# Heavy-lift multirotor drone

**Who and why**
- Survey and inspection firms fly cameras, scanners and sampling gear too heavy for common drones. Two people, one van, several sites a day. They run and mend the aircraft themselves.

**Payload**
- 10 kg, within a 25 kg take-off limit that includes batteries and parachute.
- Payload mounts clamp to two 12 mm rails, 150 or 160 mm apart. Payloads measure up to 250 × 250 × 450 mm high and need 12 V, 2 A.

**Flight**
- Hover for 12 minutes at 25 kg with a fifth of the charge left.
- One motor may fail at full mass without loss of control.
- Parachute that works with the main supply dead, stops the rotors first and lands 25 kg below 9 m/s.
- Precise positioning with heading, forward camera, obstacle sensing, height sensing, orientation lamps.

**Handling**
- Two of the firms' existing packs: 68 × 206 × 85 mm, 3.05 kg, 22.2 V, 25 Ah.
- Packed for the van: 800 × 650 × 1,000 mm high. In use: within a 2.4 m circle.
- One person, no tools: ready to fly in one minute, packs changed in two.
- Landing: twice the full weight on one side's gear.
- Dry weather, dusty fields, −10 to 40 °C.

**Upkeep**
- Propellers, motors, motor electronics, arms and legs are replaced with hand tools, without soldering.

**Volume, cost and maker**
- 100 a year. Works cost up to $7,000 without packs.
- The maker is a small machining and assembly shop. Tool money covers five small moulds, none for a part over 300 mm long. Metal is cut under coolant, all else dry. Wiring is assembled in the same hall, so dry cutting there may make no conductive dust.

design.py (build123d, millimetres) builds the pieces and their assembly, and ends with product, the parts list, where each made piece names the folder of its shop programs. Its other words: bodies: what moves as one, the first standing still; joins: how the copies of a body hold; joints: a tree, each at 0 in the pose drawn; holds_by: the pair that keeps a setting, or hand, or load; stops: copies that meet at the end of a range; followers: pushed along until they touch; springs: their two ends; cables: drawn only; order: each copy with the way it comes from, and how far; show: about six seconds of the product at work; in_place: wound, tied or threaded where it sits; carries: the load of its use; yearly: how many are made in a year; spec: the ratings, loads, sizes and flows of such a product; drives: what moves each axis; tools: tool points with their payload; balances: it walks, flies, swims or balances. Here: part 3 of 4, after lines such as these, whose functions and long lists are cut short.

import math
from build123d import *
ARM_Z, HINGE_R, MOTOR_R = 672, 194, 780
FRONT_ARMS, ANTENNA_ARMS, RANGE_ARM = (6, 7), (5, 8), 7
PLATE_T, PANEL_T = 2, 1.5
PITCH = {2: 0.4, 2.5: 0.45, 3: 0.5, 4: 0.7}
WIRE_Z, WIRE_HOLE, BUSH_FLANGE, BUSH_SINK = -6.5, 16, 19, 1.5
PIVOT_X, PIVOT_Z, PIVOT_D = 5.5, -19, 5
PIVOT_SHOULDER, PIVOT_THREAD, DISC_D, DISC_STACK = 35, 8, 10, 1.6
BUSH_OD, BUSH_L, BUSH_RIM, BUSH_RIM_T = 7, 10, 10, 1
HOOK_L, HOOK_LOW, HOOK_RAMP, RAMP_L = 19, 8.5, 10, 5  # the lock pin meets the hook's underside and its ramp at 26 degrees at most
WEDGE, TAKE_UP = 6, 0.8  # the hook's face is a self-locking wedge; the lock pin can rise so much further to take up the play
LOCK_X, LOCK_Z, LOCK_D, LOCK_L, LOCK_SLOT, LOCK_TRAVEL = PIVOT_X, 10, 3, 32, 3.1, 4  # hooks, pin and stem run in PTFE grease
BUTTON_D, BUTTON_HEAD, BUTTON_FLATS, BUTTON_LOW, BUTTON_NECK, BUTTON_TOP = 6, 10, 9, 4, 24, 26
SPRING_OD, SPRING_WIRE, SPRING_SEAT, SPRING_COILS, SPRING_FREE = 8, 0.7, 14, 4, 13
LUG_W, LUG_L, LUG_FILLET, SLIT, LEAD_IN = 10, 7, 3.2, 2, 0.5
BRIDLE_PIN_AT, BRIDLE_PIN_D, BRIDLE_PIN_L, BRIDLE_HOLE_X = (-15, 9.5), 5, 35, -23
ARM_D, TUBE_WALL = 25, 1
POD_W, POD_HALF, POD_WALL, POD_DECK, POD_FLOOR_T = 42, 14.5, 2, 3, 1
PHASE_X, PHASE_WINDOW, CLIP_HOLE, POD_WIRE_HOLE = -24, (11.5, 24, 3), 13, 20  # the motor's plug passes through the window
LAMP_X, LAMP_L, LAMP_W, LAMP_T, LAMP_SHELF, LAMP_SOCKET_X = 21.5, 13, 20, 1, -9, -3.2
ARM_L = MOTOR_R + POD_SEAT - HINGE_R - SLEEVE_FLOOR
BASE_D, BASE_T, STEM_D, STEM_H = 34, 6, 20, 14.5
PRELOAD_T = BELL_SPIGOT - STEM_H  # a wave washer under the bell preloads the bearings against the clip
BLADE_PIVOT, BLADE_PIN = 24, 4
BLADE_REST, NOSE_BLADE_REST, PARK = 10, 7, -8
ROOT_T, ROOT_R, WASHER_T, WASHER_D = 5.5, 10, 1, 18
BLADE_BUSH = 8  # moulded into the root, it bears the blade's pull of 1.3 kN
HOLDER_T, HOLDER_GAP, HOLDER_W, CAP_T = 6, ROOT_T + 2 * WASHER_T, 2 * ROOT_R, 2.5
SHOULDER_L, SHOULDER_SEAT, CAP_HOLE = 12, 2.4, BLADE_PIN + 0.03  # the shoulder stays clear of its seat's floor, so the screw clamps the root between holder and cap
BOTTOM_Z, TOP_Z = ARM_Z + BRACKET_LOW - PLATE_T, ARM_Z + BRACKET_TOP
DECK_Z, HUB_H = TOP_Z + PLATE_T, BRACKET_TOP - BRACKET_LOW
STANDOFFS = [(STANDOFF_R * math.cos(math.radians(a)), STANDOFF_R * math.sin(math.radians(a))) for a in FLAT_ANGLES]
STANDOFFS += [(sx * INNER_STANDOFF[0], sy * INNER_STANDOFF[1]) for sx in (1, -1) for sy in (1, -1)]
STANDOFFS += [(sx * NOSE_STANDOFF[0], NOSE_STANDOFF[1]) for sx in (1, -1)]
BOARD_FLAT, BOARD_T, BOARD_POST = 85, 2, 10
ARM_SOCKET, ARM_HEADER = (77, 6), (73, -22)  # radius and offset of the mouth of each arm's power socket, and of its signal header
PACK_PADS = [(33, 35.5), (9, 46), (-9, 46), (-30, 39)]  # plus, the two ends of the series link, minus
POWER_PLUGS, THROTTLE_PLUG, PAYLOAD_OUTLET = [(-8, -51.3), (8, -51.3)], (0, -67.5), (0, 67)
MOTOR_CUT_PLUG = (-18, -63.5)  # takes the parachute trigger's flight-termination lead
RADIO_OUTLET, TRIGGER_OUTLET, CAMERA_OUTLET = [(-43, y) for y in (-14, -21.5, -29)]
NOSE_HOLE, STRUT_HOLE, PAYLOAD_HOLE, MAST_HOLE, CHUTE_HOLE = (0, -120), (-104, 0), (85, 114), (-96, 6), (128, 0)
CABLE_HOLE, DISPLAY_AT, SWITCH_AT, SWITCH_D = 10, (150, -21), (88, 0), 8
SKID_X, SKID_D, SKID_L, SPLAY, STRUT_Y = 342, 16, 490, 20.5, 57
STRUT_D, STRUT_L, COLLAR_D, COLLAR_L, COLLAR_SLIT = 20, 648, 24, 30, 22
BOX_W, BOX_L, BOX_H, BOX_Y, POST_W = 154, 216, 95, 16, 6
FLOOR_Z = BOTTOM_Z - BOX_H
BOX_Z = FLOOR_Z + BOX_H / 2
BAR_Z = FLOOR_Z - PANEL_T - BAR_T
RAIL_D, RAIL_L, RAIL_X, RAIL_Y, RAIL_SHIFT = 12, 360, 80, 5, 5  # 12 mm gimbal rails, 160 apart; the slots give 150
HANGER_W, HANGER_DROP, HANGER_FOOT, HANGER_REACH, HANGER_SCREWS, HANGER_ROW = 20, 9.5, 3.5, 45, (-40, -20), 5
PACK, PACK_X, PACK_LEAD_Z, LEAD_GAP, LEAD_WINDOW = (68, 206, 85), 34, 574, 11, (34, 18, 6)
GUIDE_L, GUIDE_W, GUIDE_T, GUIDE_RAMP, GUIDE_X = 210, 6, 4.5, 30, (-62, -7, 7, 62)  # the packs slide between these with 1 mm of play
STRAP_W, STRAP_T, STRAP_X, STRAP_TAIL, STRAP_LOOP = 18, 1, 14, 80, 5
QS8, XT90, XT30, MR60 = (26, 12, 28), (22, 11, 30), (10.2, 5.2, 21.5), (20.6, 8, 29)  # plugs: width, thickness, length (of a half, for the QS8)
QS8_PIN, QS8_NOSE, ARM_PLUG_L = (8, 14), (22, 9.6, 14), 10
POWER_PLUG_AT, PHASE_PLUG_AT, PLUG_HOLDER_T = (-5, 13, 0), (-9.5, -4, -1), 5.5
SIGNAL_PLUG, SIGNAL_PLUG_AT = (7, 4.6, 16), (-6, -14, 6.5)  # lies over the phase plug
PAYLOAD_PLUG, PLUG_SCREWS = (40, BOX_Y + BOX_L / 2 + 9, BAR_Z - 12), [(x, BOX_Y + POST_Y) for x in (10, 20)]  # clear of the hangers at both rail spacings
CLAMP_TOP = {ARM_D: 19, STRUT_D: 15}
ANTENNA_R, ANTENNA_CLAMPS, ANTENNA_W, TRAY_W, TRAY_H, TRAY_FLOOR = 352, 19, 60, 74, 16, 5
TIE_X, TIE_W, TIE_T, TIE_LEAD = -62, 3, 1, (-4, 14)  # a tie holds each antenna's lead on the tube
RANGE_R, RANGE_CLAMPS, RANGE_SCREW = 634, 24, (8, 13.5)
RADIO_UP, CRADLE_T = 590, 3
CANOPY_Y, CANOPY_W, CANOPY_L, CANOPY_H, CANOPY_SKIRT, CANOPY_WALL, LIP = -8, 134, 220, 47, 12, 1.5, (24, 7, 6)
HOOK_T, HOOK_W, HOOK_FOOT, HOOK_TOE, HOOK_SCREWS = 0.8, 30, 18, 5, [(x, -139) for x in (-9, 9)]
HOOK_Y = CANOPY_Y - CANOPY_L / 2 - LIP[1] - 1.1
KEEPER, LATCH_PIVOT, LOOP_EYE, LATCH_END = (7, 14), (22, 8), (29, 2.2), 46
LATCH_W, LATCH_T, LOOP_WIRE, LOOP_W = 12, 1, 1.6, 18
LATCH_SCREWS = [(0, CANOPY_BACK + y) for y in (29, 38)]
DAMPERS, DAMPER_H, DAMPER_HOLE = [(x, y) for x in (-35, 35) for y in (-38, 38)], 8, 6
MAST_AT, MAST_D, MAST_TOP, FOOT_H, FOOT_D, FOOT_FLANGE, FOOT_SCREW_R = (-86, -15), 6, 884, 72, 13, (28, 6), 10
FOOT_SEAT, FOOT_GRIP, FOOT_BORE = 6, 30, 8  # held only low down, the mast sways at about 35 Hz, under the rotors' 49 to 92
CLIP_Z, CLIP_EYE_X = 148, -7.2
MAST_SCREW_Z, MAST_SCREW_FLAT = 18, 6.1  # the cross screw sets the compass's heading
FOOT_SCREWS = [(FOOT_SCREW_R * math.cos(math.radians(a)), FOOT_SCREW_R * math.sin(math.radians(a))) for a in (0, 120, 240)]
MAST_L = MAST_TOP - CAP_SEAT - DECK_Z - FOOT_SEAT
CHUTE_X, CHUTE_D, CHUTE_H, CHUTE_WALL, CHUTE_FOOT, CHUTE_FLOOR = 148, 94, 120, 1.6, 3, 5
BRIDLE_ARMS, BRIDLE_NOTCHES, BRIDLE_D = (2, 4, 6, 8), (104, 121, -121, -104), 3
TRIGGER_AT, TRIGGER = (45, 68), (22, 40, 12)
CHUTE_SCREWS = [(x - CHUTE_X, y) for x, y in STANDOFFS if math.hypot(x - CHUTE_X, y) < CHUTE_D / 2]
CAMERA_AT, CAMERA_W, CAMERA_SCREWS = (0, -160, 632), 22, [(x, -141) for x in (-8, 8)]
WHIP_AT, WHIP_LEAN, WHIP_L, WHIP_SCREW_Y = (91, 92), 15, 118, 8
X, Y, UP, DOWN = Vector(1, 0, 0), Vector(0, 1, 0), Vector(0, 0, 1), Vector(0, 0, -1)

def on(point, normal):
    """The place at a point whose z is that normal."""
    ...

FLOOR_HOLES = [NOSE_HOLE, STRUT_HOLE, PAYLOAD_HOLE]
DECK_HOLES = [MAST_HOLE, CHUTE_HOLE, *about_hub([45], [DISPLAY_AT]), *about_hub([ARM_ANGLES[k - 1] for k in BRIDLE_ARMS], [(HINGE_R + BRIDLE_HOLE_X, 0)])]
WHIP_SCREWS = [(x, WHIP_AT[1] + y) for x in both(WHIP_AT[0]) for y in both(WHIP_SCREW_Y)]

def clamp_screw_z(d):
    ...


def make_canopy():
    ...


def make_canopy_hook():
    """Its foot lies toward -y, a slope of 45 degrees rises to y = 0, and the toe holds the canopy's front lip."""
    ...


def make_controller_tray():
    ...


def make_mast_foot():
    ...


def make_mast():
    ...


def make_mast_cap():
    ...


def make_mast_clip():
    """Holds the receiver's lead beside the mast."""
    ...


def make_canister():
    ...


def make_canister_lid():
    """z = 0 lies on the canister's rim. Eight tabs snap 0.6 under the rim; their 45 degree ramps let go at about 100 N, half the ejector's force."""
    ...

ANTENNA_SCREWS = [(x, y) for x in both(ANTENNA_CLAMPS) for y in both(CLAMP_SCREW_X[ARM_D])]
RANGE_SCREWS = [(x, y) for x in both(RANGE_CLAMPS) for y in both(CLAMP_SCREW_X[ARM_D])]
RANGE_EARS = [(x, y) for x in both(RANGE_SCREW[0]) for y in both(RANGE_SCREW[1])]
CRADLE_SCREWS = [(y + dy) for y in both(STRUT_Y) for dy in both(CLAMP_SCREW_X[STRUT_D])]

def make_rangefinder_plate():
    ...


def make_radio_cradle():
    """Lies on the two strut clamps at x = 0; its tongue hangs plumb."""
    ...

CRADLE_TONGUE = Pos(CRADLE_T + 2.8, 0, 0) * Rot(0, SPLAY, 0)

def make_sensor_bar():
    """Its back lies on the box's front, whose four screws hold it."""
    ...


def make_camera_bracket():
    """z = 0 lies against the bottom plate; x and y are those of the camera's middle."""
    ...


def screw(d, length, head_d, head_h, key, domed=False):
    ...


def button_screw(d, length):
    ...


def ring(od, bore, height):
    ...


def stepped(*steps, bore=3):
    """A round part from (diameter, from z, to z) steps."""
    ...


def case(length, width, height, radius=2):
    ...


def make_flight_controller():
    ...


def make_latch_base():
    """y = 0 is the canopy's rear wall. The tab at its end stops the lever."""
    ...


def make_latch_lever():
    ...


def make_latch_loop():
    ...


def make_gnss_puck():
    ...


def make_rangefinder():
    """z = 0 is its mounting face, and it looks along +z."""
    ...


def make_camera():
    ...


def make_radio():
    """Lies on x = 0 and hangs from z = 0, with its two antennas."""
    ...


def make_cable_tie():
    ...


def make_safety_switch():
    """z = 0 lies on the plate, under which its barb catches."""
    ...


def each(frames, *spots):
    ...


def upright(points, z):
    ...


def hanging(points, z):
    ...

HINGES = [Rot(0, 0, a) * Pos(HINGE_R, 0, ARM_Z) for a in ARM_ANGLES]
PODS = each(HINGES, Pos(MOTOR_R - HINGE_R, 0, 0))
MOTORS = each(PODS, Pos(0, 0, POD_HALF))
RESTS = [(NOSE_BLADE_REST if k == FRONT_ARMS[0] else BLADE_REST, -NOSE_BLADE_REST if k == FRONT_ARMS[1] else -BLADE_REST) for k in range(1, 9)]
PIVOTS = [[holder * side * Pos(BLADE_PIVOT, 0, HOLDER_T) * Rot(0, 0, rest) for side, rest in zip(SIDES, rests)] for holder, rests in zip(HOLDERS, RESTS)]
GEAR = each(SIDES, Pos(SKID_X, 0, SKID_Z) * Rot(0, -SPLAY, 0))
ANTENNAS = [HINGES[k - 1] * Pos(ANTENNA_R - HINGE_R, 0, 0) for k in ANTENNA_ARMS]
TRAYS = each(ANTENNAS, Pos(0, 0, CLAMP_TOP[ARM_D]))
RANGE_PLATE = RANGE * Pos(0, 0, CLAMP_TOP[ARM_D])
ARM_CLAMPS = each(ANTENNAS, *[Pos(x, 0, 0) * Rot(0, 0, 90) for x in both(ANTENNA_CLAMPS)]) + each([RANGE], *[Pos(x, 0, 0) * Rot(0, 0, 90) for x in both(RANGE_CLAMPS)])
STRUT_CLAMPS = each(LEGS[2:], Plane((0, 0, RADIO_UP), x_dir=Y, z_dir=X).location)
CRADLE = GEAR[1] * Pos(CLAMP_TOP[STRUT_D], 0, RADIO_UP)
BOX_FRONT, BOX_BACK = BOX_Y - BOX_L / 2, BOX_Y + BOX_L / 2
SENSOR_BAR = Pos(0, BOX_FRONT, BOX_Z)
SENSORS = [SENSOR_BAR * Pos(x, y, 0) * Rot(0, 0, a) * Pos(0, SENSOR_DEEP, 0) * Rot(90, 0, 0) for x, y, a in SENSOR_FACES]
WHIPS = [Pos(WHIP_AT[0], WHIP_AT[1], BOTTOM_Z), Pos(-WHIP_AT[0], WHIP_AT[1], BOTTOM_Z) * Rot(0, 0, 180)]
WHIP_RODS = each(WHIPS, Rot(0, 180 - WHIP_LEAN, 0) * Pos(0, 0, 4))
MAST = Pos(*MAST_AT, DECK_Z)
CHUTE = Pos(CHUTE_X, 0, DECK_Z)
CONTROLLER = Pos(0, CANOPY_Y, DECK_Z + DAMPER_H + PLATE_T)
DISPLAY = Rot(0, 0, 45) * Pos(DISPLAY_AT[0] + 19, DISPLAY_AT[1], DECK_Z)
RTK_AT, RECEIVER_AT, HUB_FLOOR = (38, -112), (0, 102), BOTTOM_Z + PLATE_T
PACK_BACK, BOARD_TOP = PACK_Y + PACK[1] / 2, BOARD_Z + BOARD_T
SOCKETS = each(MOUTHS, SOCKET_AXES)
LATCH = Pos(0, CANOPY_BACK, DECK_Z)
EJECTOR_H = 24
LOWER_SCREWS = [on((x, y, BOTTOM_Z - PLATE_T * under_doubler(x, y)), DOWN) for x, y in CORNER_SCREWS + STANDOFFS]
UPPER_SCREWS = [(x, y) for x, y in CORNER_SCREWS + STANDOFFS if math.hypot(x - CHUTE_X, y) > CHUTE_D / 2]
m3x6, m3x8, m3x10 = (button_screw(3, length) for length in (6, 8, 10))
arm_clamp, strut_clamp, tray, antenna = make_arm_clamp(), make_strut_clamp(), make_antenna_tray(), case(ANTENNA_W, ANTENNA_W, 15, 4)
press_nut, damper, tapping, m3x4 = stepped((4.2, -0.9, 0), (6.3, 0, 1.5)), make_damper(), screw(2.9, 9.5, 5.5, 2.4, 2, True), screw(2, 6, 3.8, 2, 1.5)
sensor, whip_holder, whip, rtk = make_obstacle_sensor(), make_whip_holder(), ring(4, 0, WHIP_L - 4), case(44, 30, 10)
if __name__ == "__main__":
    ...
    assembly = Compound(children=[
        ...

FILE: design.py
        Pos(*RECEIVER_AT, HUB_FLOOR) * case(40, 24, 10),  # Control receiver-1
        *[Pos(x, CANOPY_Y + y, DECK_Z) * damper for x, y in DAMPERS],  # Damper
        CONTROLLER * Pos(0, 0, -PLATE_T) * make_controller_tray(),  # Controller tray-1
        CONTROLLER * make_flight_controller(),  # Flight controller-1
        Pos(0, CANOPY_Y, DECK_Z) * make_canopy(),  # Canopy-1
        Pos(0, HOOK_Y, DECK_Z) * make_canopy_hook(),  # Canopy hook-1
        LATCH * make_latch_base(),  # Canopy latch-1
        LATCH * make_latch_lever(),  # Latch lever-1
        LATCH * make_latch_loop(),  # Latch loop-1
        *[place * press_nut for place in hanging(HOOK_SCREWS + LATCH_SCREWS, TOP_Z)],  # Press nut
        *[place * m3x6 for place in upright(HOOK_SCREWS, DECK_Z + HOOK_T) + upright(LATCH_SCREWS, DECK_Z + LATCH_T)],  # Canopy screw

        DISPLAY * case(22, 30, 8),  # Status display-1
        Pos(*SWITCH_AT, DECK_Z) * make_safety_switch(),  # Safety switch-1
        MAST * make_mast_foot(),  # Mast foot-1
        *[MAST * place * m3x8 for place in hanging(FOOT_SCREWS, -PLATE_T)],  # Foot screw
        MAST * Pos(0, 0, FOOT_SEAT) * make_mast(),  # Mast-1
        MAST * on((0, -MAST_SCREW_FLAT, MAST_SCREW_Z), -Y) * screw(2, 12, 3.8, 2, 1.5),  # Mast screw-1
        MAST * Pos(0, 0, CLIP_Z) * make_mast_clip(),  # Mast clip-1
        Pos(*MAST_AT, MAST_TOP) * make_mast_cap(),  # Mast cap-1
        Pos(*MAST_AT, MAST_TOP) * make_gnss_puck(),  # Mast receiver-1
        Pos(*TRIGGER_AT, DECK_Z) * case(*TRIGGER),  # Parachute trigger-1
        CHUTE * make_canister(),  # Canister-1
        *[CHUTE * place * button_screw(3, 14) for place in upright(CHUTE_SCREWS, CHUTE_FOOT + CHUTE_FLOOR - 2)],  # Canister screw
        CHUTE * Pos(0, 0, CHUTE_FOOT + CHUTE_FLOOR) * stepped((CHUTE_D - 5, 0, 4), (56, 4, EJECTOR_H - 3), (CHUTE_D - 5, EJECTOR_H - 3, EJECTOR_H), bore=0),  # Ejector-1
        CHUTE * Pos(0, 0, CHUTE_FOOT + CHUTE_FLOOR + EJECTOR_H) * ring(CHUTE_D - 4, 0, CHUTE_H - CHUTE_FOOT - CHUTE_FLOOR - EJECTOR_H),  # Parachute-1
        CHUTE * Pos(0, 0, CHUTE_H) * make_canister_lid(),  # Canister lid-1
        *[place * arm_clamp for place in ARM_CLAMPS],  # Arm clamp
        *[place * m3x10 for place in each(ARM_CLAMPS, on((LUG_W / 2, 0, clamp_screw_z(ARM_D)), X))],  # Arm clamp screw
        *[place * tray for place in TRAYS],  # Antenna tray
        *[place * m3x8 for place in each(TRAYS, *upright(ANTENNA_SCREWS, 3))],  # Tray screw
        *[place * antenna for place in each(TRAYS, Pos(0, 0, TRAY_FLOOR))],  # Arm antenna
        *[place * make_cable_tie() for place in each(ANTENNAS, Pos(TIE_X, 0, 0))],  # Cable tie
        RANGE_PLATE * make_rangefinder_plate(),  # Rangefinder plate-1
        *[place * m3x8 for place in each([RANGE_PLATE], *upright(RANGE_SCREWS, PLATE_T))],  # Plate screw
        RANGE_PLATE * Pos(0, 0, PLATE_T) * make_rangefinder(),  # Rangefinder-1
        *[place * m3x6 for place in each([RANGE_PLATE], *hanging(RANGE_EARS, 0))],  # Rangefinder screw
        *[place * strut_clamp for place in STRUT_CLAMPS],  # Strut clamp
        *[place * m3x10 for place in each(STRUT_CLAMPS, on((LUG_W / 2, 0, clamp_screw_z(STRUT_D)), X))],  # Strut clamp screw
        CRADLE * make_radio_cradle(),  # Radio cradle-1
        *[CRADLE * on((CRADLE_T, y, 0), X) * m3x8 for y in CRADLE_SCREWS],  # Cradle screw
        CRADLE * CRADLE_TONGUE * make_radio(),  # Telemetry radio-1
        SENSOR_BAR * make_sensor_bar(),  # Sensor bar-1
        *[place * sensor for place in SENSORS],  # Obstacle sensor
        Pos(*CAMERA_AT[:2], BOTTOM_Z) * make_camera_bracket(),  # Camera bracket-1
        Pos(CAMERA_AT) * make_camera(),  # Camera-1
        *[Pos(CAMERA_AT) * on((side * (CAMERA_W / 2 + 2.5), 0, 0), X * side) * m3x4 for side in (1, -1)],  # Camera screw
        *[place * whip_holder for place in WHIPS],  # Whip holder
        *[place * whip for place in WHIP_RODS],  # Whip antenna
        *[place * tapping for place in upright(CAMERA_SCREWS + WHIP_SCREWS, HUB_FLOOR)],  # Tapping screw
    ])


# ---------------------------------------------------------------- The product
def at(frame, *point):
    return [round(v, 3) for v in (frame * Pos(*point)).position]


def way(frame, direction):
    return [round(v, 5) for v in (frame * Pos(direction)).position - frame.position]


def copies(name, count):
    return [f"{name}-{i + 1}" for i in range(count)]


def share(name, k, each_has=1):
    """The copies of a piece that belong to the kth of the things that have so many each."""
    return [f"{name}-{(k - 1) * each_has + i + 1}" for i in range(each_has)]


def put(names, direction=UP, travel=40, frame=Location()):
    return {"put": [names] if isinstance(names, str) else names, "from": way(frame, direction), "travel": travel}


def first(name):
    return {"put": [name]}


def bought(what, finish, grams, **more):
    return {"bought": what, "finish": finish, "grams": grams, **more}


def thread(d, start, end, male=False):
    return {"male": male, "d": d, "pitch": PITCH[d], "from": list(start), "to": list(end)}


ARMS = range(1, 9)
ALUMINIUM, LAMINATE, STAINLESS = "aluminium 6061-T6", "phenolic laminate", "stainless steel 303"
HIGH_STRENGTH, HARDENING = "aluminium 7075-T6", "stainless steel 420"
CARBON, ANODISED, BLACK = "#2e2e30 plastic", "#242428 anodised aluminium", "#262626 plastic"
DRAW_LATCH = "stainless over-centre draw latch with wire loop"
MOTOR = "frameless outrunner motor 6008, 24 slots, 28 poles, 160 rpm/V, 50 V, 16 A rated, 29 A peak"


def housing_of(k):
    return f"Front lamp housing-{FRONT_ARMS.index(k) + 1}" if k in FRONT_ARMS else f"Lamp housing-{[j for j in ARMS if j not in FRONT_ARMS].index(k) + 1}"


def lamp_board_of(k):
    return housing_of(k).replace("housing", "board")


def blades_of(k):
    return share("Blade CCW" if k % 2 else "Blade CW", (k + 1) // 2, 2)


def clamps_of(k):
    carriers = (*ANTENNA_ARMS, RANGE_ARM)
    return share("Arm clamp", carriers.index(k) + 1, 2) if k in carriers else []


def equipment_of(k):
    """What is clamped on arm k."""
    names = clamps_of(k) + [name.replace("clamp", "clamp screw") for name in clamps_of(k)]
    if k in ANTENNA_ARMS:
        n = ANTENNA_ARMS.index(k) + 1
        names += [f"Antenna tray-{n}", f"Arm antenna-{n}", f"Cable tie-{n}", *share("Tray screw", n, 4)]
    if k == RANGE_ARM:
        names += ["Rangefinder plate-1", "Rangefinder-1", *copies("Plate screw", 4), *copies("Rangefinder screw", 4)]
    return names


def arm_bodies(k):
    arm = {"Hinge sleeve": 1, "Hinge bush": 2, "Lock spring": 1, "Arm tube": 1, "Sleeve screw": 1, "Cross bolt": 1, "Knurled nut": 1, "Pod": 1, "Pod screw": 2, "Pod bolt": 1, "Pod nut": 1, "Grommet": 1, "Pod floor": 1, "Floor screw": 2, "Nose screw": 2,
           "Lamp lens": 1, "Speed controller": 1, "Power plug": 1, "Phase plug": 1, "Signal plug": 1, "Motor base": 1, "Motor screw": 4, "Stator": 1, "Bearing outer ring": 2}
    rotor = {"Bell": 1, "Magnet ring": 1, "Motor shaft": 1, "Shaft clip": 1, "Bearing inner ring": 2, "Preload washer": 1, "Blade holder": 1, "Blade cap": 1, "Holder screw": 2, "Blade screw": 2, "Lower washer": 2, "Upper washer": 2}
    return {
        f"arm {k}": [c for name, n in arm.items() for c in share(name, k, n)] + [housing_of(k), lamp_board_of(k)] + equipment_of(k),
        f"button {k}": [f"Lock button-{k}", f"Lock pin-{k}"],
        f"rotor {k}": [c for name, n in rotor.items() for c in share(name, k, n)],
        **{f"blade {k}{letter}": [name, bush] for letter, name, bush in zip("ab", blades_of(k), share("Blade bush", k, 2))},
    }


def folded_blades(k):
    return {f"blade {k}a": 90 - RESTS[k - 1][0], f"blade {k}b": -90 - RESTS[k - 1][1]}


def arm_joints(k):
    hinge, pivots = HINGES[k - 1], PIVOTS[k - 1]
    return [
        {"name": f"fold {k}", "type": "hinge", "on": "frame", "moves": f"arm {k}", "at": at(hinge, PIVOT_X, 0, PIVOT_Z), "axis": way(hinge, Y), "range": [0, 90],
         "after": {f"button {k}": -LOCK_TRAVEL, f"rotor {k}": PARK, **folded_blades(k)}, "holds_by": [f"Lock pin-{k}", f"Hinge bracket-{k}"]},
        {"name": f"button {k}", "type": "slide", "on": f"arm {k}", "moves": f"button {k}", "at": at(hinge, LOCK_X, 0, LOCK_Z), "axis": [0, 0, 1], "range": [-LOCK_TRAVEL, 0]},  # with the arm folded it rises by TAKE_UP more
        {"name": f"rotor {k}", "type": "hinge", "on": f"arm {k}", "moves": f"rotor {k}", "at": at(MOTORS[k - 1], 0, 0, STEM_H / 2), "axis": [0, 0, 1 if k % 2 else -1]},
        *({"name": f"blade {k}{letter}", "type": "hinge", "on": f"rotor {k}", "moves": f"blade {k}{letter}", "at": at(place, 0, 0, HOLDER_GAP / 2), "axis": [0, 0, 1],
           "range": [-90 - rest, 90 - rest], "holds_by": [friction, name]}
          for letter, place, rest, friction, name in zip("ab", pivots, RESTS[k - 1], share("Lower washer", k, 2), blades_of(k))),
    ]


def arm_stops(k):
    return [
        *({"joint": f"fold {k}", "at": angle, "between": [f"Hinge sleeve-{k}", f"Hinge bracket-{k}"]} for angle in (0, 90)),
        *({"joint": f"button {k}", "at": travel, "between": [f"Lock pin-{k}", f"{name}-{k}"]} for travel, name in ((-LOCK_TRAVEL, "Hinge sleeve"), (0, "Hinge bracket"))),
        *({"joint": joint, "at": angle, "between": [name, f"Blade holder-{k}"]} for (joint, angle), name in zip(folded_blades(k).items(), blades_of(k))),
    ]


def arm_joins(k):
    return [
        *([name, f"Hinge sleeve-{k}", "press"] for name in share("Hinge bush", k, 2)),
        [f"Lock pin-{k}", f"Lock button-{k}", "press"], [f"Grommet-{k}", f"Pod-{k}", "snap"],
        *([name, f"Hinge bracket-{k}", "snap"] for name in share("Wire bush", k, 2)),
        *([name, f"Arm tube-{k}", "clamp"] for name in [f"Hinge sleeve-{k}", f"Pod-{k}", *clamps_of(k)]),
        [f"Lamp lens-{k}", housing_of(k), "glue"], [lamp_board_of(k), housing_of(k), "glue"], [f"Speed controller-{k}", f"Pod floor-{k}", "glue"],
        [f"Stator-{k}", f"Motor base-{k}", "glue"], [f"Magnet ring-{k}", f"Bell-{k}", "glue"], [f"Motor shaft-{k}", f"Bell-{k}", "press"],
        *([name, f"Motor base-{k}", "press"] for name in share("Bearing outer ring", k, 2)),
        *([name, f"Motor shaft-{k}", "glue"] for name in share("Bearing inner ring", k, 2)),  # a medium retaining compound, cured under the washer's preload, keeps the rings from creeping
        *([name, bush, "overmould"] for name, bush in zip(blades_of(k), share("Blade bush", k, 2))),
        [f"Shaft clip-{k}", f"Motor shaft-{k}", "snap"],
    ]


def arm_order(k):
    """Motor, pod, lock and arm are built aside. The arm comes in low, under the hooks; its plugs pass through the bracket to the open hub."""
    f = HINGES[k - 1]
    bearings = list(zip(share("Bearing outer ring", k, 2), share("Bearing inner ring", k, 2)))
    bell = [first(f"Bell-{k}"), put(f"Motor shaft-{k}", UP, 26), put(f"Magnet ring-{k}", DOWN, 8)]
    motor = [first(f"Motor base-{k}"), put(list(bearings[0]), DOWN, 8), put(list(bearings[1]), UP, 8), put(f"Stator-{k}", UP, 15), put(f"Preload washer-{k}", UP, 5),
             {"group": f"bell {k}", "steps": bell}, put(f"@bell {k}", UP, 22), put(f"Shaft clip-{k}", -X, 12, f)]
    lamp = [first(housing_of(k)), put(lamp_board_of(k), DOWN, 8), put(f"Lamp lens-{k}", DOWN, 5)]
    floor = [first(f"Pod floor-{k}"), put(f"Speed controller-{k}", UP, 5)]
    pod = [first(f"Pod-{k}"), put(f"Grommet-{k}", UP, 8), {"group": f"motor {k}", "steps": motor}, put(f"@motor {k}", UP, 6), put(share("Motor screw", k, 4), DOWN, 36),
           put(f"Signal plug-{k}", DOWN, 24), put([f"Power plug-{k}", f"Phase plug-{k}"], DOWN, 22), {"group": f"lamp {k}", "steps": lamp}, put(f"@lamp {k}", DOWN, 30), {"group": f"floor {k}", "steps": floor}, put(f"@floor {k}", DOWN, 12),
           put(share("Floor screw", k, 2) + share("Nose screw", k, 2), DOWN, 32)]
    bushes = share("Hinge bush", k, 2)
    arm = [first(f"Hinge sleeve-{k}"), put(bushes[0], Y, 12, f), put(bushes[1], -Y, 12, f), put(f"Lock spring-{k}", UP, 6), put(f"Lock button-{k}", UP, 24), put(f"Lock pin-{k}", Y, 30, f),
           put(f"Arm tube-{k}", X, 36, f), put(f"Cross bolt-{k}", -Y, 38, f), put([f"Knurled nut-{k}", f"Sleeve screw-{k}"], Y, 14, f),
           *([put(clamps_of(k), X, ARM_L, f)] if clamps_of(k) else []),
           {"group": f"pod {k}", "steps": pod}, put(f"@pod {k}", X, 32, f), put(f"Pod bolt-{k}", -Y, 38, f), put(f"Pod nut-{k}", Y, 10, f), put(share("Pod screw", k, 2), UP, 12)]
    return [{"group": f"arm {k}", "steps": arm}, {"put": [f"@arm {k}"], "path": [way(f, DOWN * (LOCK_TRAVEL + TAKE_UP)), way(f, X * (HOOK_L + 3))]},
            put(f"Pivot screw-{k}", -Y, 46, f), put(f"Disc springs-{k}", Y, 12, f), put(f"Pivot nut-{k}", Y, 10, f), put(f"Arm plug-{k}", Y, 8, f)]


def propeller_order(k):
    blades = [{"group": f"blade {k}{letter}", "steps": [first(bush), put(name, UP, 8)]} for letter, name, bush in zip("ab", blades_of(k), share("Blade bush", k, 2))]
    steps = [first(f"Blade holder-{k}"), put(share("Lower washer", k, 2), UP, 8), *(step for blade in blades for step in (blade, put("@" + blade["group"], UP, 10))),
             put(share("Upper washer", k, 2), UP, 5), put(f"Blade cap-{k}", UP, 5), put(share("Blade screw", k, 2), UP, 18)]
    return [{"group": f"propeller {k}", "steps": steps}, put(f"@propeller {k}", UP, 6)]


def gear_order(n):
    """One side of the landing gear is built aside and pushed into its sockets."""
    f, tees, collars = GEAR[n - 1], share("Skid tee", n, 2), share("Collar screw", n, 4)
    bumpers = share("Skid bumper", n, 2)
    steps = [first(f"Skid-{n}"), put(tees[0], -Y, 210, f), put(tees[1], Y, 210, f), put(share("Skid screw", n, 2), X, 28, f), put(share("Skid nut", n, 2), -X, 8, f),
             put(bumpers[0], Y, 35, f), put(bumpers[1], -Y, 35, f), put(share("Strut", n, 2), UP, 32, f), put(collars[1::2], -Y, 14, f)]
    if n == 2:
        steps += [put(copies("Strut clamp", 2), UP, 90, f), put(copies("Strut clamp screw", 2), Y, 14, f)]
    return [{"group": f"gear {n}", "steps": steps}, put(f"@gear {n}", DOWN, 40, f), put(collars[::2], -Y, 14, f)]


def cable(d, finish, *legs):
    """Each leg is a body, a frame and the points in that frame."""
    return {"d": d, "finish": finish, "through": [[body, at(frame, *point)] for body, frame, points in legs for point in points]}


WORLD, RED, DARK, GREY = Location(), "red rubber", "black rubber", "grey rubber"
BOW = [(78, 27, -7, 80), (84, 37, -1, 30), (96, 37, 4, -30), (103, 25, 4, -65), (109, 11, 0, -55), (120, 2, -5, -22), (134, 0, WIRE_Z, 0)]  # radius, offset, height, heading


def arm_cables(k):
    """The bow in the hub is the slack that folding draws out. The loop in the motor's leads lets the pod's floor come out with all three plugs."""
    hinge, pod, arm, top = HINGES[k - 1], PODS[k - 1], f"arm {k}", BOARD_TOP - ARM_Z
    (power_x, power_y, power_z), (phase_x, phase_y, phase_z), (signal_x, signal_y, signal_z), lid, out = POWER_PLUG_AT, PHASE_PLUG_AT, SIGNAL_PLUG_AT, -7.5, []
    plug_x, plug_y, header_x, header_y = ARM_SOCKET[0] - HINGE_R, ARM_SOCKET[1] + ARM_PLUG_L, ARM_HEADER[0] - HINGE_R, ARM_HEADER[1]

    def from_board(start, y):
        bow = [(r - HINGE_R - y * math.sin(math.radians(a)), t + y * math.cos(math.radians(a)), z) for r, t, z, a in BOW]
        return [("frame", hinge, [*start, *bow, (-45, y, WIRE_Z), (-36, y, WIRE_Z), (-6, y, WIRE_Z)]),
                (arm, hinge, [(3, y, WIRE_Z), (14, y, WIRE_Z), (60, y, WIRE_Z)]), (arm, pod, [(-90, y, WIRE_Z), (-48, y, WIRE_Z)])]

    for side, finish in ((-1, RED), (1, DARK)):
        y, lamp_x = power_y + side * 2.5, LAMP_X + LAMP_SOCKET_X + side * 0.5
        out.append(cable(3.2, finish, *from_board([(plug_x - side * 2.5, plug_y, top + XT30[1] / 2)], side * 3.3),
                         (arm, pod, [(-39, y - 9, -2), (-30, y - 5, 1), (-23, y - 1, 1), (power_x - XT30[2] / 2, y, power_z)])))
        out.append(cable(3.2, finish, (arm, pod, [(power_x + XT30[2] / 2, y, power_z), (10, y - 1.8, -2.6), (12, y - 5, lid)])))
        out.append(cable(1, finish, (arm, pod, [(11 + side * 0.6, -13.2, lid + 1), (11.6 + side * 0.6, -14.2, -9.2), (13.2 + side * 0.6, -13.4 - side * 0.3, -11.3), (lamp_x - 2.5, -11, -12), (lamp_x, -6, -11.5), (lamp_x, -2.7, -11.5)])))
    out.append(cable(2.6, GREY, *from_board([(header_x, header_y, top + 6), (header_x, header_y + 3, top + 15), (header_x + 1, header_y + 14, top + 18), (plug_x, plug_y - 4, top + 10)], 0), (arm, pod, [(-42, -0.5, -8.8), (-35.5, -5, -6.5), (-28.5, -8, 3), (-20, -12.5, signal_z), (signal_x - SIGNAL_PLUG[2] / 2, signal_y, signal_z)])))
    out.append(cable(2.6, GREY, (arm, pod, [(signal_x + SIGNAL_PLUG[2] / 2, signal_y, signal_z), (8, -14.5, 5), (11.5, -14, -1), (11, -11.3, lid)])))
    for pin in (0, 6, -6):
        y = phase_y + pin
        out.append(cable(2.2, DARK, (arm, pod, [(-30.5, y, lid), (-28.4, y, -3.1), (phase_x - MR60[2] / 2, y, phase_z)])))
        out.append(cable(2.2, DARK, (arm, pod, [(phase_x + MR60[2] / 2, y, phase_z), (10, y + 1.6, 0), (12, y + 5.5, 3), (10, y + 9.4, 6), (4, y + 11, 7), (-8, y + 9, 6.5), (-17, pin + 2, 6.5),
                                                (PHASE_X + 1, pin, 11), (PHASE_X, pin, POD_HALF + 4)])))
    return out


def pack_cables():
    """The packs' leads come out with the packs. Those of the sockets are soldered to the board on the bench, and the payload's runs up beside the box."""
    out, poles = [], [(socket, x) for socket in SOCKETS for x in (LEAD_GAP / 2, -LEAD_GAP / 2)]
    for (socket, pole), (pad_x, pad_y), finish in zip(poles, PACK_PADS, (RED, DARK, RED, DARK)):
        x = socket.position.X + pole
        out.append(cable(6, finish, ("frame", WORLD, [(x, PACK_BACK, PACK_LEAD_Z), (x, BOX_BACK + 6, PACK_LEAD_Z), (x, 155, PACK_LEAD_Z + 1), (x, 174, PACK_LEAD_Z + 11), (x, 180, PACK_LEAD_Z + 28)]),
                         ("frame", socket, [(pole, 0, -QS8[2] - 10), (pole, 0, -QS8[2])])))
        out.append(cable(6, finish, ("frame", socket, [(pole, 0, QS8[2]), (pole, 0, QS8[2] + 10)]),
                         ("frame", WORLD, [(x, 100, TOP_Z - 6), (pad_x, pad_y + 22, TOP_Z - 5), (pad_x, pad_y + 6, TOP_Z - 12), (pad_x, pad_y, BOARD_TOP)])))
    (x, y, z), (hole_x, hole_y) = PAYLOAD_PLUG, PAYLOAD_HOLE
    out.append(cable(4, DARK, ("frame", WORLD, [(x, y - XT90[1] / 2, z), (x, y - 22, z), (x + 10, 96, z + 3), (x + 25, 88, BAR_Z - 1.5), (RAIL_X - 2, 88, BAR_Z + 1), (hole_x + 3, 89, FLOOR_Z + 5), (hole_x + 2, 96, FLOOR_Z + 30),
                                               (hole_x - 2, 110, BOTTOM_Z - 32), (hole_x, hole_y, BOTTOM_Z - 10), (hole_x, hole_y, HUB_FLOOR + 6), (hole_x - 8, hole_y - 8, TOP_Z - 16), (50, 88, TOP_Z - 11),
                                               (12, 70, TOP_Z - 9), (3, 67.5, BOARD_TOP + 15), (*PAYLOAD_OUTLET, BOARD_TOP + 7)])))
    return out


def bridle():
    """Four 3 mm Dyneema legs of one length, 9 kN each, meet over the hub's centre. They leave by notches in the canister's rim, lie taped on the deck, and are spliced round pins in four brackets."""
    r, (pin_x, pin_z), out = CHUTE_D / 2, BRIDLE_PIN_AT, []
    down = [(r - 3, 0, CHUTE_H - 2.3), (r + 2.5, 0, CHUTE_H - 2.7), (r + 4, 0, CHUTE_H - 9), (r + 2.2, 0, CHUTE_H - 25), (r + 2.2, 0, 50), (r + 2.2, 0, 16)]
    wrap = (BRIDLE_PIN_D + BRIDLE_D) / 2 + 0.2
    round_pin = [(pin_x + wrap * math.cos(math.radians(a)), 0, pin_z + wrap * math.sin(math.radians(a))) for a in range(-180, 91, 45)]
    eye = [(BRIDLE_HOLE_X - 10, 0, 20.5), (BRIDLE_HOLE_X - 4, 0, 21.8), (BRIDLE_HOLE_X, 0, 18), *round_pin]
    on_deck = [[(133, 59), (127, 71), (110, 86), (85, 112), (65, 133), (60.5, 143)],
               [(116, 52), (108.5, 68), (92, 92), (50, 130), (16, 150.5), (0, 152.3), (-16, 150.5), (-60, 128), (-108, 90), (-128, 72), (-140, 62)],
               [(116, -52), (108.5, -68), (97, -92), (55, -130), (22, -148), (0, -150), (-22, -148), (-42, -142.5), (-55, -142.5)],
               [(139, -56.5)]]
    for k, notch, spots in zip(BRIDLE_ARMS, BRIDLE_NOTCHES, on_deck):
        out.append(cable(BRIDLE_D, "black fabric", ("frame", CHUTE * Rot(0, 0, notch), down), ("frame", WORLD, [(x, y, DECK_Z + (2 if n else 4)) for n, (x, y) in enumerate(spots)]), ("frame", HINGES[k - 1], eye)))
    return out


def equipment_cables():
    fc_z, nose, rear = DECK_Z + DAMPER_H + PLATE_T + 8, CANOPY_Y - 47, CANOPY_Y + 47

    def to_nose(x):
        return [(x, nose - 32, TOP_Z - 8), (x, nose - 24, DECK_Z + 4), (x, nose - 12, fc_z - 1), (x, nose, fc_z)]

    def to_rear(x):
        return [(x, rear + 32, TOP_Z - 8), (x, rear + 24, DECK_Z + 4), (x, rear + 12, fc_z - 1), (x, rear, fc_z)]

    def along_arm(k, start):
        """From the equipment along the tube, past the pivot, where folding takes no length, and up through the bracket."""
        hinge = HINGES[k - 1]
        return [(f"arm {k}", hinge, [*start, (52, -14.5, -6), (32, -17, -15), (14, -23, -21)]),
                ("frame", hinge, [(-4, -24, -29), (-13, -13, -31.5), (-18, -3, -29.5), (-19, 0, -22), (-25, 0, -13), (-38, 0, -11.5), (-50, 0, -11.5)])]

    (rtk_x, rtk_y), (mast_x, mast_y), (cut_x, cut_y), low = RTK_AT, MAST_AT, MOTOR_CUT_PLUG, HUB_FLOOR + 5
    antenna, finder, lead_z = ANTENNA_R - HINGE_R - ANTENNA_W / 2, RANGE_R - HINGE_R - RANGE_CLAMPS + 4, CLAMP_TOP[ARM_D] + TRAY_FLOOR + 5
    tie, trigger_x, trigger_z, out = ANTENNA_R - HINGE_R + TIE_X, TRIGGER_AT[0] - TRIGGER[0] / 2, DECK_Z + 7, []

    def outlet(x, y):
        return [(x + 2, y, TOP_Z - 13), (x, y, BOARD_TOP + 6)]

    for k, side in zip(ANTENNA_ARMS, (-1, 1)):
        out.append(cable(2, DARK, *along_arm(k, [(antenna, 0, lead_z), (antenna - 10, 0, lead_z - 2), (tie + 7, -3, 17), (tie, *TIE_LEAD), (tie - 8, -5.5, 12.8), (72, -13, 6)]),
                         ("frame", WORLD, [(side * 104, -54, low + 1), (side * 83, -60, low), (side * 75, -98, low), (side * (rtk_x + 22), rtk_y, low)])))
        out.append(cable(2.5, DARK, ("frame", WORLD, [(side * (rtk_x - 8), rtk_y, low + 5), (side * (rtk_x - 12), rtk_y + 6, low + 18), *to_nose(side * 17)])))
        out.append(cable(1.2, DARK, ("frame", WORLD, [(side * 20, RECEIVER_AT[1], low), (side * 60, RECEIVER_AT[1] - 4, low + 2), (side * (WHIP_AT[0] - 6), WHIP_AT[1], low + 3), (side * (WHIP_AT[0] - 1), WHIP_AT[1], HUB_FLOOR), (side * (WHIP_AT[0] + 1), WHIP_AT[1], BOTTOM_Z - 4)])))
    out.append(cable(2.5, DARK, *along_arm(RANGE_ARM, [(finder, 0, -30), (finder - 12, 0, -29), (finder - 30, -4, -18), (finder - 55, -7, -12.2), (90, -7, -12.2)]),
                     ("frame", WORLD, [(40, -116, TOP_Z - 14), *to_nose(12)])))
    out.append(cable(4, DARK, ("frame", WORLD, [(mast_x, mast_y + 24, MAST_TOP + 7), (mast_x, mast_y + 33, MAST_TOP - 3), (mast_x - 2, mast_y + 26, MAST_TOP - 16), (mast_x + CLIP_EYE_X, mast_y + 6, DECK_Z + CLIP_Z + 19), (mast_x + CLIP_EYE_X, mast_y, DECK_Z + CLIP_Z + 7),
                                               (mast_x + CLIP_EYE_X, mast_y, DECK_Z + CLIP_Z - 4), (mast_x - 9, mast_y, DECK_Z + 100), (mast_x - 9, mast_y + 10, DECK_Z + 55), (*MAST_HOLE, DECK_Z + 12), (*MAST_HOLE, TOP_Z - 2),
                                               (MAST_HOLE[0] + 10, MAST_HOLE[1] + 10, TOP_Z - 14), (-60, 60, TOP_Z - 5), *to_rear(-17)])))
    for y, inside in ((1.6, [(-88, -6, TOP_Z - 12), (-74, 22, TOP_Z - 5), (-50, 72, TOP_Z - 5), *to_rear(-11)]), (-1.6, [(-88, -12, TOP_Z - 15), (-58, -14, TOP_Z - 7), *outlet(*RADIO_OUTLET)])):  # the radio's data and supply
        out.append(cable(3, DARK, ("frame", CRADLE * CRADLE_TONGUE, [(6, y, -2), (6, y, 12)]), ("frame", WORLD, [(STRUT_HOLE[0] - 12, y, BOTTOM_Z - 24), (STRUT_HOLE[0], y, BOTTOM_Z - 4), (STRUT_HOLE[0], y, low), *inside])))
    for y, onward in ((-12, [(24, 56, DECK_Z + 5), (19, 56, TOP_Z), (24, 55, TOP_Z - 7), (44, 48, TOP_Z - 6), (CHUTE_HOLE[0] - 10, 4, TOP_Z - 10), (*CHUTE_HOLE, TOP_Z - 2), (*CHUTE_HOLE, DECK_Z + CHUTE_FOOT + CHUTE_FLOOR)]),
                      (-2, [(24, 64, DECK_Z + 9), (19, 52, fc_z - 2), (19, rear, fc_z)]),
                      (4, [(22, 72, DECK_Z + 3), (8, 64, TOP_Z - 6), (-22, 4, TOP_Z - 5), *outlet(*TRIGGER_OUTLET)]),
                      (-17, [(25, 49, DECK_Z + 5), (19, 36, TOP_Z - 2), (6, -6, TOP_Z - 5), (cut_x + 4, cut_y + 18, TOP_Z - 5), (cut_x + 1, cut_y + 4, TOP_Z - 11),
                             (cut_x, cut_y, BOARD_TOP + 7)])):  # the trigger's leads: to the ejector, to the controller, its charging supply, and the motor cut on the board
        out.append(cable(2.5, DARK, ("frame", WORLD, [(trigger_x, TRIGGER_AT[1] + y, trigger_z), *onward])))
    out.append(cable(2, DARK, ("frame", WORLD, [(*SWITCH_AT, DECK_Z - 10), (SWITCH_AT[0] - 3, 2, TOP_Z - 15), (72, 14, TOP_Z - 11), (50, 62, TOP_Z - 4), *to_rear(15)])))
    out.append(cable(2.5, DARK, ("frame", Rot(0, 0, 45), [(DISPLAY_AT[0] + 8, DISPLAY_AT[1], DECK_Z + 6), (DISPLAY_AT[0] + 2.5, DISPLAY_AT[1], DECK_Z + 4.5), (*DISPLAY_AT, TOP_Z - 2), (DISPLAY_AT[0] - 9, DISPLAY_AT[1], TOP_Z - 9)]), ("frame", WORLD, [(44, 82, TOP_Z - 5), *to_rear(11)])))
    out.append(cable(2.5, DARK, ("frame", WORLD, [(-12, RECEIVER_AT[1] - 4, low + 5), (-10, RECEIVER_AT[1] - 10, low + 17), *to_rear(0)])))
    out.append(cable(2.5, DARK, ("frame", WORLD, [(0, CAMERA_AT[1] + CAMERA_W / 2 - 1, CAMERA_AT[2]), (0, -134, CAMERA_AT[2]), (0, NOSE_HOLE[1] - 3, BOTTOM_Z - 5), (0, NOSE_HOLE[1] - 2, low), (-4, -106, TOP_Z - 14), (-22, -70, TOP_Z - 5), (-36, -38, TOP_Z - 6), *outlet(*CAMERA_OUTLET)])))
    for sensor, x in zip(SENSORS, (0, 2, -2)):
        out.append(cable(1.8, DARK, ("frame", sensor, [(0, 0, 0), (0, 0, -6)]),
                         ("frame", WORLD, [(x * 2, BOX_FRONT - 9, BOX_Z + 10), (x, BOX_FRONT - 8, BOX_Z + 25), (x, NOSE_HOLE[1] + 5, BOTTOM_Z - 12), (x, NOSE_HOLE[1] + 2 - abs(x) / 2, BOTTOM_Z - 2), (x, NOSE_HOLE[1] + 2 - abs(x) / 2, low), (x * 2, -104, TOP_Z - 20), *to_nose(x * 2)])))
    for x, y in (*POWER_PLUGS, THROTTLE_PLUG):  # two 5 V supplies with the current signal, and the eight throttle signals
        out.append(cable(3, GREY, ("frame", WORLD, [(x, y, BOARD_TOP + 7), (x, y - 4, TOP_Z - 12), (x, nose - 20, TOP_Z - 3), (x, nose - 19, DECK_Z + 6), (x, nose - 11, fc_z - 5), (x, nose, fc_z - 4)])))
    return out


def tube_stock(d, length):
    """Roll-wrapped carbon tube is bought ground 0.03 to 0.1 under size, cut and cross-drilled; it is drawn at its nominal size."""
    return bought(f"carbon fibre tube {d} x {d - 2 * TUBE_WALL} x {length:g}", CARBON, round(math.pi * (d - TUBE_WALL) * TUBE_WALL * length * 0.00155), material="carbon fibre")


SCREWS = {
    "ISO7380 M3x6": ["Side screw", "Lower board screw", "Upper board screw", "Canopy screw", "Rangefinder screw"],
    "ISO7380 M3x8": ["Lower hub screw", "Upper hub screw", "Motor screw", "Post screw", "Front screw", "Hanger screw", "Foot screw", "Tray screw", "Plate screw", "Cradle screw"],
    "ISO7380 M3x10": ["Sleeve screw", "Socket screw", "Collar screw", "Rail screw", "Arm clamp screw", "Strut clamp screw", "Plug screw"],
    "ISO7380 M3x14": ["Canister screw"], "ISO7380 M3x20": ["Holder screw"], "ISO7380 M3x25": ["Skid screw"], "ISO7380 M3x35": ["Cross bolt", "Pod bolt"],
    "ISO7380 M2.5x6": ["Floor screw"], "ISO7380 M2.5x30": ["Nose screw"],
    "ISO4762 M2x6": ["Camera screw"], "ISO4762 M2.5x10": ["Pod screw"], "ISO4762 M2x12": ["Mast screw"], "ISO4762 M3x50": ["Rib screw"],
    "ISO10642 M3x12": ["Bar screw", "End bar screw"], "TAPPING 2.9x9.5": ["Tapping screw", "Socket holder screw"],
    "ISO10511 M3": ["Bar nut", "Pod nut", "Skid nut"], "ISO10511 M4": ["Pivot nut"], "CLINCH M3": ["Press nut"],
    "DIN6799 5": ["Shaft clip"], "BEARING 696": ["Bearing outer ring", "Bearing inner ring"],
}
MADE = [
    (LAMINATE, CARBON, ["Bottom plate", "Top plate", "Side panel", "Leg doubler", "Box side", "Box front", "Box door", "Box floor", "Controller tray", "Rangefinder plate"]),
    (HIGH_STRENGTH, ANODISED, ["Hinge bracket", "Hinge sleeve"]),
    (ALUMINIUM, ANODISED, ["Leg rib", "Pod", "Pod floor", "Motor base", "Bell", "Blade holder", "Blade cap", "Leg socket", "Skid tee", "Box post", "Floor bar", "Rail hanger", "Arm clamp", "Strut clamp", "Mast foot", "Mast cap"]),
    (STAINLESS, "stainless steel", ["Lock button"]),
    (HARDENING, "stainless steel", ["Motor shaft"]),
    ("stainless steel 304", "stainless steel", ["Lock spring", "Canopy hook"]),
    ("PA6-GF30", "#454244 plastic", ["Blade CCW", "Blade CW"]),
    ("PA12", BLACK, ["Lamp housing", "Canister", "Canister lid", "Antenna tray", "Sensor bar", "Camera bracket", "Whip holder", "Radio cradle", "Mast clip", "Plug holder", "Socket holder"]),
    (LAMINATE, BLACK, ["Pack guide"]),
    ("PA12", "#45484d plastic", ["Canopy"]),
    ("PC", "clear", ["Lamp lens"]),
    ("rubber EPDM", "black rubber", ["Skid bumper"]),
    ("foam", BLACK, ["Box pad"]),
    ("FR4", "green plastic", ["Distribution board", "Lamp board"]),
]

GROMMETS, GUIDES = copies("Plate grommet", len(FLOOR_HOLES + DECK_HOLES)), copies("Pack guide", 2 * len(GUIDE_X))
FLOOR_GROMMETS, DECK_GROMMETS, FLOOR_GUIDES, ROOF_GUIDES = GROMMETS[:len(FLOOR_HOLES)], GROMMETS[len(FLOOR_HOLES):], GUIDES[:len(GUIDE_X)], GUIDES[len(GUIDE_X):]

product = {
    "name": "Heavy-lift octocopter with folding arms",
    "yearly": 100,
    "pieces": {
        **{name: {"folder": name.lower().replace(" ", "_"), "material": material, "finish": finish} for material, finish, names in MADE for name in names},
        "Front lamp housing": {"folder": "lamp_housing", "material": "PA12", "finish": "#e02a34 plastic"},
        "Front lamp board": {"folder": "lamp_board", "material": "FR4", "finish": "#e02a34 plastic"},  # its LEDs are red, those of the other six boards white
        **{name: {"bought": what, **({"finish": "stainless steel", "material": "stainless steel"} if what.startswith("ISO") else {})} for what, names in SCREWS.items() for name in names},
        "Arm tube": tube_stock(ARM_D, ARM_L), "Strut": tube_stock(STRUT_D, STRUT_L), "Skid": tube_stock(SKID_D, SKID_L), "Rail": tube_stock(RAIL_D, RAIL_L), "Mast": tube_stock(MAST_D, MAST_L),
        "Knurled nut": {"bought": "DIN466 M3", "finish": "blackened steel"},
        "Door screw": bought("DIN 653 knurled thumb screw M3x6 with nylon locking patch", "stainless steel", 3, material="stainless steel", threads=[thread(3, (0, 0, 0), (0, 0, -6), True)]),
        "Blade screw": bought("precision shoulder screw 4 x 12, thread M3 x 4 with nylon locking patch, grade 12.9", "blackened steel", 2, material="steel", threads=[thread(3, (0, 0, -SHOULDER_L), (0, 0, -SHOULDER_L - 4), True)]),
        "Blade bush": bought(f"knurled brass mould-in bush {BLADE_PIN} x {BLADE_BUSH} x {ROOT_T}", "brass", 2, material="brass"),  # the knurl is left out
        **{name: bought(f"acetal thrust washer 4.2 x {WASHER_D} x {WASHER_T}", BLACK, 0.2, material="acetal (POM)") for name in ("Lower washer", "Upper washer")},
        "Preload washer": bought(f"wave washer for the inner ring of a 696 bearing, 1.1 free, 15 N at {PRELOAD_T}", "blackened steel", 0.05, material="spring steel"),  # drawn flat
        "Pivot screw": bought(f"low-head shoulder screw {PIVOT_D} x {PIVOT_SHOULDER}, thread M4 x {PIVOT_THREAD}, grade 12.9, nickel plated", "steel", 7, material="hardened steel",
                              threads=[thread(4, (0, 0, -PIVOT_SHOULDER), (0, 0, -PIVOT_SHOULDER - PIVOT_THREAD), True)]),
        "Disc springs": bought(f"three nested stainless disc springs {DISC_D} x 5.2 x 0.5, 1.75 free, 950 N at {DISC_STACK}", "stainless steel", 0.7, material="stainless steel"),  # drawn as one ring
        "Bridle pin": bought(f"ISO 8734 hardened stainless dowel pin {BRIDLE_PIN_D} x {BRIDLE_PIN_L}", "stainless steel", 5.3, material="hardened stainless steel"),
        "Lock pin": bought("ISO 8734 hardened stainless dowel pin 3 x 32", "stainless steel", 1.8, material="hardened stainless steel"),
        "Hub standoff": bought("aluminium hexagon standoff M3 x 40", "#b01820 anodised aluminium", 1.7, material="aluminium", threads=[thread(3, (0, 0, 0), (0, 0, HUB_H))]),
        "Board post": bought("aluminium hexagon standoff M3 x 10", "aluminium", 0.5, material="aluminium", threads=[thread(3, (0, 0, 0), (0, 0, BOARD_POST))]),
        "Hinge bush": bought(f"flanged bronze bush {PIVOT_D} x {BUSH_OD} x {BUSH_L}, flange {BUSH_RIM} x {BUSH_RIM_T}", "bronze", 2, material="phosphor bronze"),  # sold oversize for an H7 hole
        "Wire bush": bought("nylon snap bush for a 16 mm hole", BLACK, 0.3, material="PA6"),
        "Plate grommet": bought("rubber grommet for a 10 mm hole", "black rubber", 0.3, material="rubber"),
        **{name: bought(f"rubber edge grommet for {t:g} mm sheet, cut to a ring", "black rubber", 1, material="rubber") for name, t in (("Grommet", POD_DECK), ("Door grommet", PANEL_T))},
        "Rail cap": bought("rubber end cap for 12 mm tube", "black rubber", 1, material="rubber"),
        "Damper": bought("silicone damping ball for 6 mm holes", "blue rubber", 1, material="silicone"),
        "Stator": bought(MOTOR, "copper", 99),
        "Magnet ring": bought(MOTOR, "blackened steel", 41, material="steel"),
        "Speed controller": bought("brushless speed controller 12S 50 V 40 A, set to active braking 0.1 s after signal loss", BLACK, 26),
        "Battery pack": bought("lithium battery pack 6S 22.2 V 25 Ah with 250 A fuse, protection board and thermistor", "#30343c plastic", 3050),
        "Pack strap": bought(f"polyester webbing {STRAP_W} x {STRAP_T}", "red fabric", 3, material="fabric"),
        "Cable tie": bought("nylon cable tie 3 x 100", BLACK, 0.3, material="PA6", flexible=True),
        "Pack plug": bought("QS8-S anti-spark plug, female, 110 A, 300 A peak", BLACK, 14),
        "Pack socket": bought("QS8-S anti-spark socket, shrouded male, 110 A, 300 A peak", BLACK, 14),
        "Arm plug": bought("XT30 plug, 15 A, 30 A peak", "#f0b020 plastic", 1),
        "Power plug": bought("XT30 plug pair, 15 A, 30 A peak", "#f0b020 plastic", 2),
        "Phase plug": bought("MR60 three-pole plug pair, 30 A, 60 A peak", "#f0b020 plastic", 8),
        "Signal plug": bought("latched three-pole plug pair, 1 A", "white plastic", 1),
        "Payload plug": bought("XT90 payload socket with cap, 12 V", "#f0b020 plastic", 10),
        "Flight controller": bought("flight controller on carrier board with ADS-B receiver, 5 V 3 W", "#e06a1a plastic", 75),
        "Precision receiver": bought("RTK GNSS receiver, 5 V 1 W", "blue plastic", 20),
        "Control receiver": bought("2.4 GHz control receiver, 5 V 0.5 W", BLACK, 13),
        "Mast receiver": bought("GNSS receiver with compass, 5 V 0.5 W", "#2a2a2c plastic", 32),
        "Arm antenna": bought("multi-band GNSS patch antenna 60 x 60", "#3a3a3e plastic", 60),
        "Rangefinder": bought("laser rangefinder 40 m, 5 V 0.7 W", BLACK, 22, threads=[thread(3, (x, y, 0), (x, y, 4)) for x, y in RANGE_EARS]),
        "Obstacle sensor": bought("time-of-flight distance sensor 60 m, 5 V 0.5 W", "#4a4a50 plastic", 12),
        "Camera": bought("FPV camera 22 mm with video transmitter, 5 V 2 W", BLACK, 14, threads=[thread(2, (side * CAMERA_W / 2, 0, 0), (side * (CAMERA_W / 2 - 5), 0, 0)) for side in (1, -1)]),
        "Telemetry radio": bought("915 MHz telemetry radio with two antennas, 5 V 4 W", BLACK, 35),
        "Whip antenna": bought("2.4 GHz whip antenna", BLACK, 2),
        "Status display": bought("OLED status display, 5 V 0.2 W", BLACK, 6),
        "Safety switch": bought("snap-in safety push button with lamp, 5 V 0.1 W", BLACK, 2),
        **{name: bought(DRAW_LATCH, "stainless steel", 5, material="stainless steel") for name in ("Canopy latch", "Latch lever")},
        "Latch loop": bought(DRAW_LATCH, "stainless steel", 1.2, material="stainless steel", flexible=True),
        "Parachute trigger": bought("parachute trigger with its own accelerometer, barometer and protected 3.7 V 300 mAh cell with thermistor, charging at 5 V 0.5 W, with latching flight-termination output and 0.8 s ejection delay", BLACK, 25),
        "Ejector": bought("spring parachute ejector 200 N with release servo, 5 V 2 W", "#606064 plastic", 140),
        "Parachute": bought("pressure-packed 2.1 m parachute with shock cord, 7.3 m/s at 25 kg", "white plastic", 380, material="fabric"),
    },
    "bodies": {"frame": ["Bottom plate-1"], "latch lever": ["Latch lever-1"], "latch loop": ["Latch loop-1"], **{name: names for k in ARMS for name, names in arm_bodies(k).items()}},
    "joins": [
        *(join for k in ARMS for join in arm_joins(k)),
        *([f"{name}-{n}", f"Strut-{n}", "clamp"] for name in ("Leg socket", "Skid tee") for n in range(1, 5)),
        *([f"Skid bumper-{n}", f"Skid-{(n + 1) // 2}", "press"] for n in range(1, 5)),
        *([f"Rail hanger-{n}", f"Rail-{(n + 1) // 2}", "clamp"] for n in range(1, 5)),
        *([f"Rail cap-{n}", f"Rail-{(n + 1) // 2}", "press"] for n in range(1, 5)),
        *([f"Strut clamp-{n}", f"Strut-{n + 2}", "clamp"] for n in (1, 2)),
        *([name, "Top plate-1", "press"] for name in copies("Press nut", 4)),
        *([name, plate, "snap"] for name in copies("Damper", 4) for plate in ("Top plate-1", "Controller tray-1")),
        *([name, "Bottom plate-1", "snap"] for name in FLOOR_GROMMETS),
        *([name, "Top plate-1", "snap"] for name in [*DECK_GROMMETS, "Safety switch-1"]),
        *([f"Bridle pin-{n}", f"Hinge bracket-{k}", "press"] for n, k in enumerate(BRIDLE_ARMS, 1)),
        *([f"Cable tie-{n}", f"Arm tube-{k}", "tie"] for n, k in enumerate(ANTENNA_ARMS, 1)),
        *([f"Pack plug-{n}", f"Pack socket-{n}", "press"] for n in (1, 2)),
        *([f"Battery pack-{1 if x > 0 else 2}", name, "rests"] for x, name in zip(GUIDE_X, FLOOR_GUIDES)),  # shut in by the box; the door's pad clamps them lengthwise
        *([name, "Box door-1", "snap"] for name in copies("Door grommet", 2)),
        ["Canister lid-1", "Canister-1", "snap"],
        # Epoxy holds the whips, the guides, the sockets, and the mast with its fittings, whose jig sets the receiver's arrow in line with the cross hole; the pad and the electronic units sit on foam tape and peel off
        *([name, "Bottom plate-1", "glue"] for name in ["Control receiver-1", *copies("Precision receiver", 2), *ROOF_GUIDES]),
        *([name, "Box floor-1", "glue"] for name in FLOOR_GUIDES),
        *([name, "Sensor bar-1", "glue"] for name in copies("Obstacle sensor", 3)),
        *([f"{a}-{n}", f"{b}-{n}", "glue"] for a, b in (("Arm antenna", "Antenna tray"), ("Whip antenna", "Whip holder"), ("Pack socket", "Socket holder"), ("Pack strap", "Battery pack")) for n in (1, 2)),
        *([f"{a}-1", f"{b}-1", "glue"] for a, b in (("Flight controller", "Controller tray"), ("Status display", "Top plate"), ("Parachute trigger", "Top plate"), ("Mast", "Mast foot"), ("Mast cap", "Mast"), ("Mast clip", "Mast"), ("Mast receiver", "Mast cap"),
                                                  ("Telemetry radio", "Radio cradle"), ("Box pad", "Box door"), ("Ejector", "Canister"), ("Payload plug", "Plug holder"))),
    ],
    "joints": [
        *(joint for k in ARMS for joint in arm_joints(k)),
        # With the latch open the canopy is tilted up at the rear and drawn out from under its hook; it is listed with the frame
        {"name": "canopy latch", "type": "hinge", "on": "frame", "moves": "latch lever", "at": at(LATCH, 0, *LATCH_PIVOT), "axis": [1, 0, 0], "range": [0, 90], "holds_by": ["Latch loop-1", "Canopy-1"]},
        {"name": "latch loop", "type": "hinge", "on": "latch lever", "moves": "latch loop", "at": at(LATCH, 0, *LOOP_EYE), "axis": [-1, 0, 0], "range": [0, 120]},
    ],
    "followers": [{"joint": "latch loop", "between": ["Latch loop-1", "Canopy-1"], "toward": -1}],
    "stops": [*(stop for k in ARMS for stop in arm_stops(k)), {"joint": "canopy latch", "at": 0, "between": ["Latch lever-1", "Canopy latch-1"]}],
    "springs": [{"copy": f"Lock spring-{k}", "from": [f"arm {k}", at(HINGES[k - 1], LOCK_X, 0, SPRING_SEAT)], "to": [f"button {k}", at(HINGES[k - 1], LOCK_X, 0, BUTTON_NECK)]} for k in ARMS],
    "drives": [{"joint": f"rotor {k}", "by": [f"Stator-{k}", f"Magnet ring-{k}"], "rated": 0.92, "peak": 1.7, "speed": 33000, "brake": False} for k in ARMS],
    "tools": [{"on": "Rail-1", "at": [0, BOX_Y, BAR_Z - HANGER_DROP], "payload_kg": 10}],
    "balances": True,  # it flies
    "carries": [{"on": ["Rail-1", "Rail-2"], "newtons": 98}],
    # Supply rails, all from the distribution board:
    #   44.4 V (50.4 V full), two packs in series through two QS8-S plugs and 8 AWG leads; 78 A in loaded hover, 200 A peak. Unplugging a pack cuts every drive; there is no stop button.
    #     Each arm has a 30 A fuse and an XT30 socket on the board. Its 14 AWG pair, 25 A peak, feeds the 40 A speed controller through a second XT30 in the pod;
    #     three phase leads, 29 A peak, run through an MR60 plug to the stator. No holding brakes or encoders.
    #   5 V A and 5 V B, 3 A each and fused: the flight controller's two power inputs, 1.7 A on whichever is in use. The controller (3 W) feeds the four receivers (3 W), rangefinder (0.7 W),
    #     obstacle sensors (1.5 W), display and safety switch (0.3 W), each by its own cable.
    #   5 V C, 3 A and fused, 1.3 A in all: radio (4 W), camera (2 W) and the parachute trigger's charger (0.5 W), each by its own resettable fuse and cable.
    #   12 V, 3 A and fused: the payload socket, by a 10 A header, and the eight lamps, by a 0.5 A resettable fuse. Each arm's grey cable carries throttle, 12 V and ground; a small plug parts it in the pod, and beyond that the lamp's two leads leave it and plug into the lamp board.
    # The parachute needs none of these: its trigger senses a fall by itself and works from its own cell. Its flight-termination lead goes to the board's motor cut, which grounds all eight throttles
    #   downstream of the flight controller; the speed controllers stop the rotors, and only then does the trigger work the ejector's servo. Its lead to the flight controller only reports the firing.
    # Each arm's three cables share a braided sleeve from the hub to the pod, and those outside the tubes are sleeved and tied; the sleeves and most ties are left out
    "cables": [c for k in ARMS for c in arm_cables(k)] + pack_cables() + equipment_cables() + bridle(),
    "order": [
        first("Bottom plate-1"), put(FLOOR_GROMMETS, UP, 6),
        put(copies("Leg doubler", 2) + copies("Box post", 6) + copies("Whip holder", 2) + ROOF_GUIDES + ["Camera bracket-1"], DOWN, 10),
        put(copies("Leg socket", 4), DOWN, 10),
        put(copies("Socket screw", 8) + copies("Post screw", 6) + copies("Tapping screw", 6), UP, 14),
        *(step for n, k in enumerate(BRIDLE_ARMS, 1) for step in ({"group": f"anchor {n}", "steps": [first(f"Hinge bracket-{k}"), put(f"Bridle pin-{n}", -Y, 38, HINGES[k - 1])]}, put(f"@anchor {n}", UP, 10))),
        put([f"Hinge bracket-{k}" for k in ARMS if k not in BRIDLE_ARMS] + copies("Hub standoff", len(STANDOFFS)) + copies("Board post", 4) + copies("Precision receiver", 2) + ["Control receiver-1"], UP, 10),
        put(copies("Lower hub screw", len(LOWER_SCREWS)) + copies("Lower board screw", 4), DOWN, 25),
        *(put(name, side, 6, HINGES[k - 1]) for k in ARMS for name, side in zip(share("Wire bush", k, 2), (-X, X))),
        put("Distribution board-1"), put(copies("Upper board screw", 4)),
        *(step for n, place in enumerate(SOCKETS, 1) for step in ({"group": f"socket {n}", "steps": [first(f"Socket holder-{n}"), put(f"Pack socket-{n}", DOWN, 32, place)]}, put(f"@socket {n}", UP, 12))),
        put(copies("Socket holder screw", 4), DOWN, 14),
        *(step for k in ARMS for step in arm_order(k)),
        put(copies("Side panel", 8) + copies("Leg rib", 4), UP, 45),
        {"group": "top", "steps": [first("Top plate-1"), put(copies("Press nut", 4), DOWN, 5), put(DECK_GROMMETS, UP, 6), put(["Mast foot-1", "Safety switch-1"], UP, 12), put(copies("Foot screw", 3), DOWN, 12),
                                   put(copies("Damper", 4), UP, 8), put("Controller tray-1", UP, 8)]},
        put("@top", UP, 14), put(copies("Upper hub screw", len(UPPER_SCREWS)), UP, 12), put(copies("Rib screw", 8), UP, 54),
        {"group": "box floor", "steps": [first("Box floor-1"), put(FLOOR_GUIDES, UP, 5)]}, put("@box floor", DOWN, 10),
        put(copies("Floor bar", 5), DOWN, 10), put(copies("End bar screw", 6) + copies("Bar screw", 4), DOWN, 16), put(copies("Bar nut", 4), UP, 8),
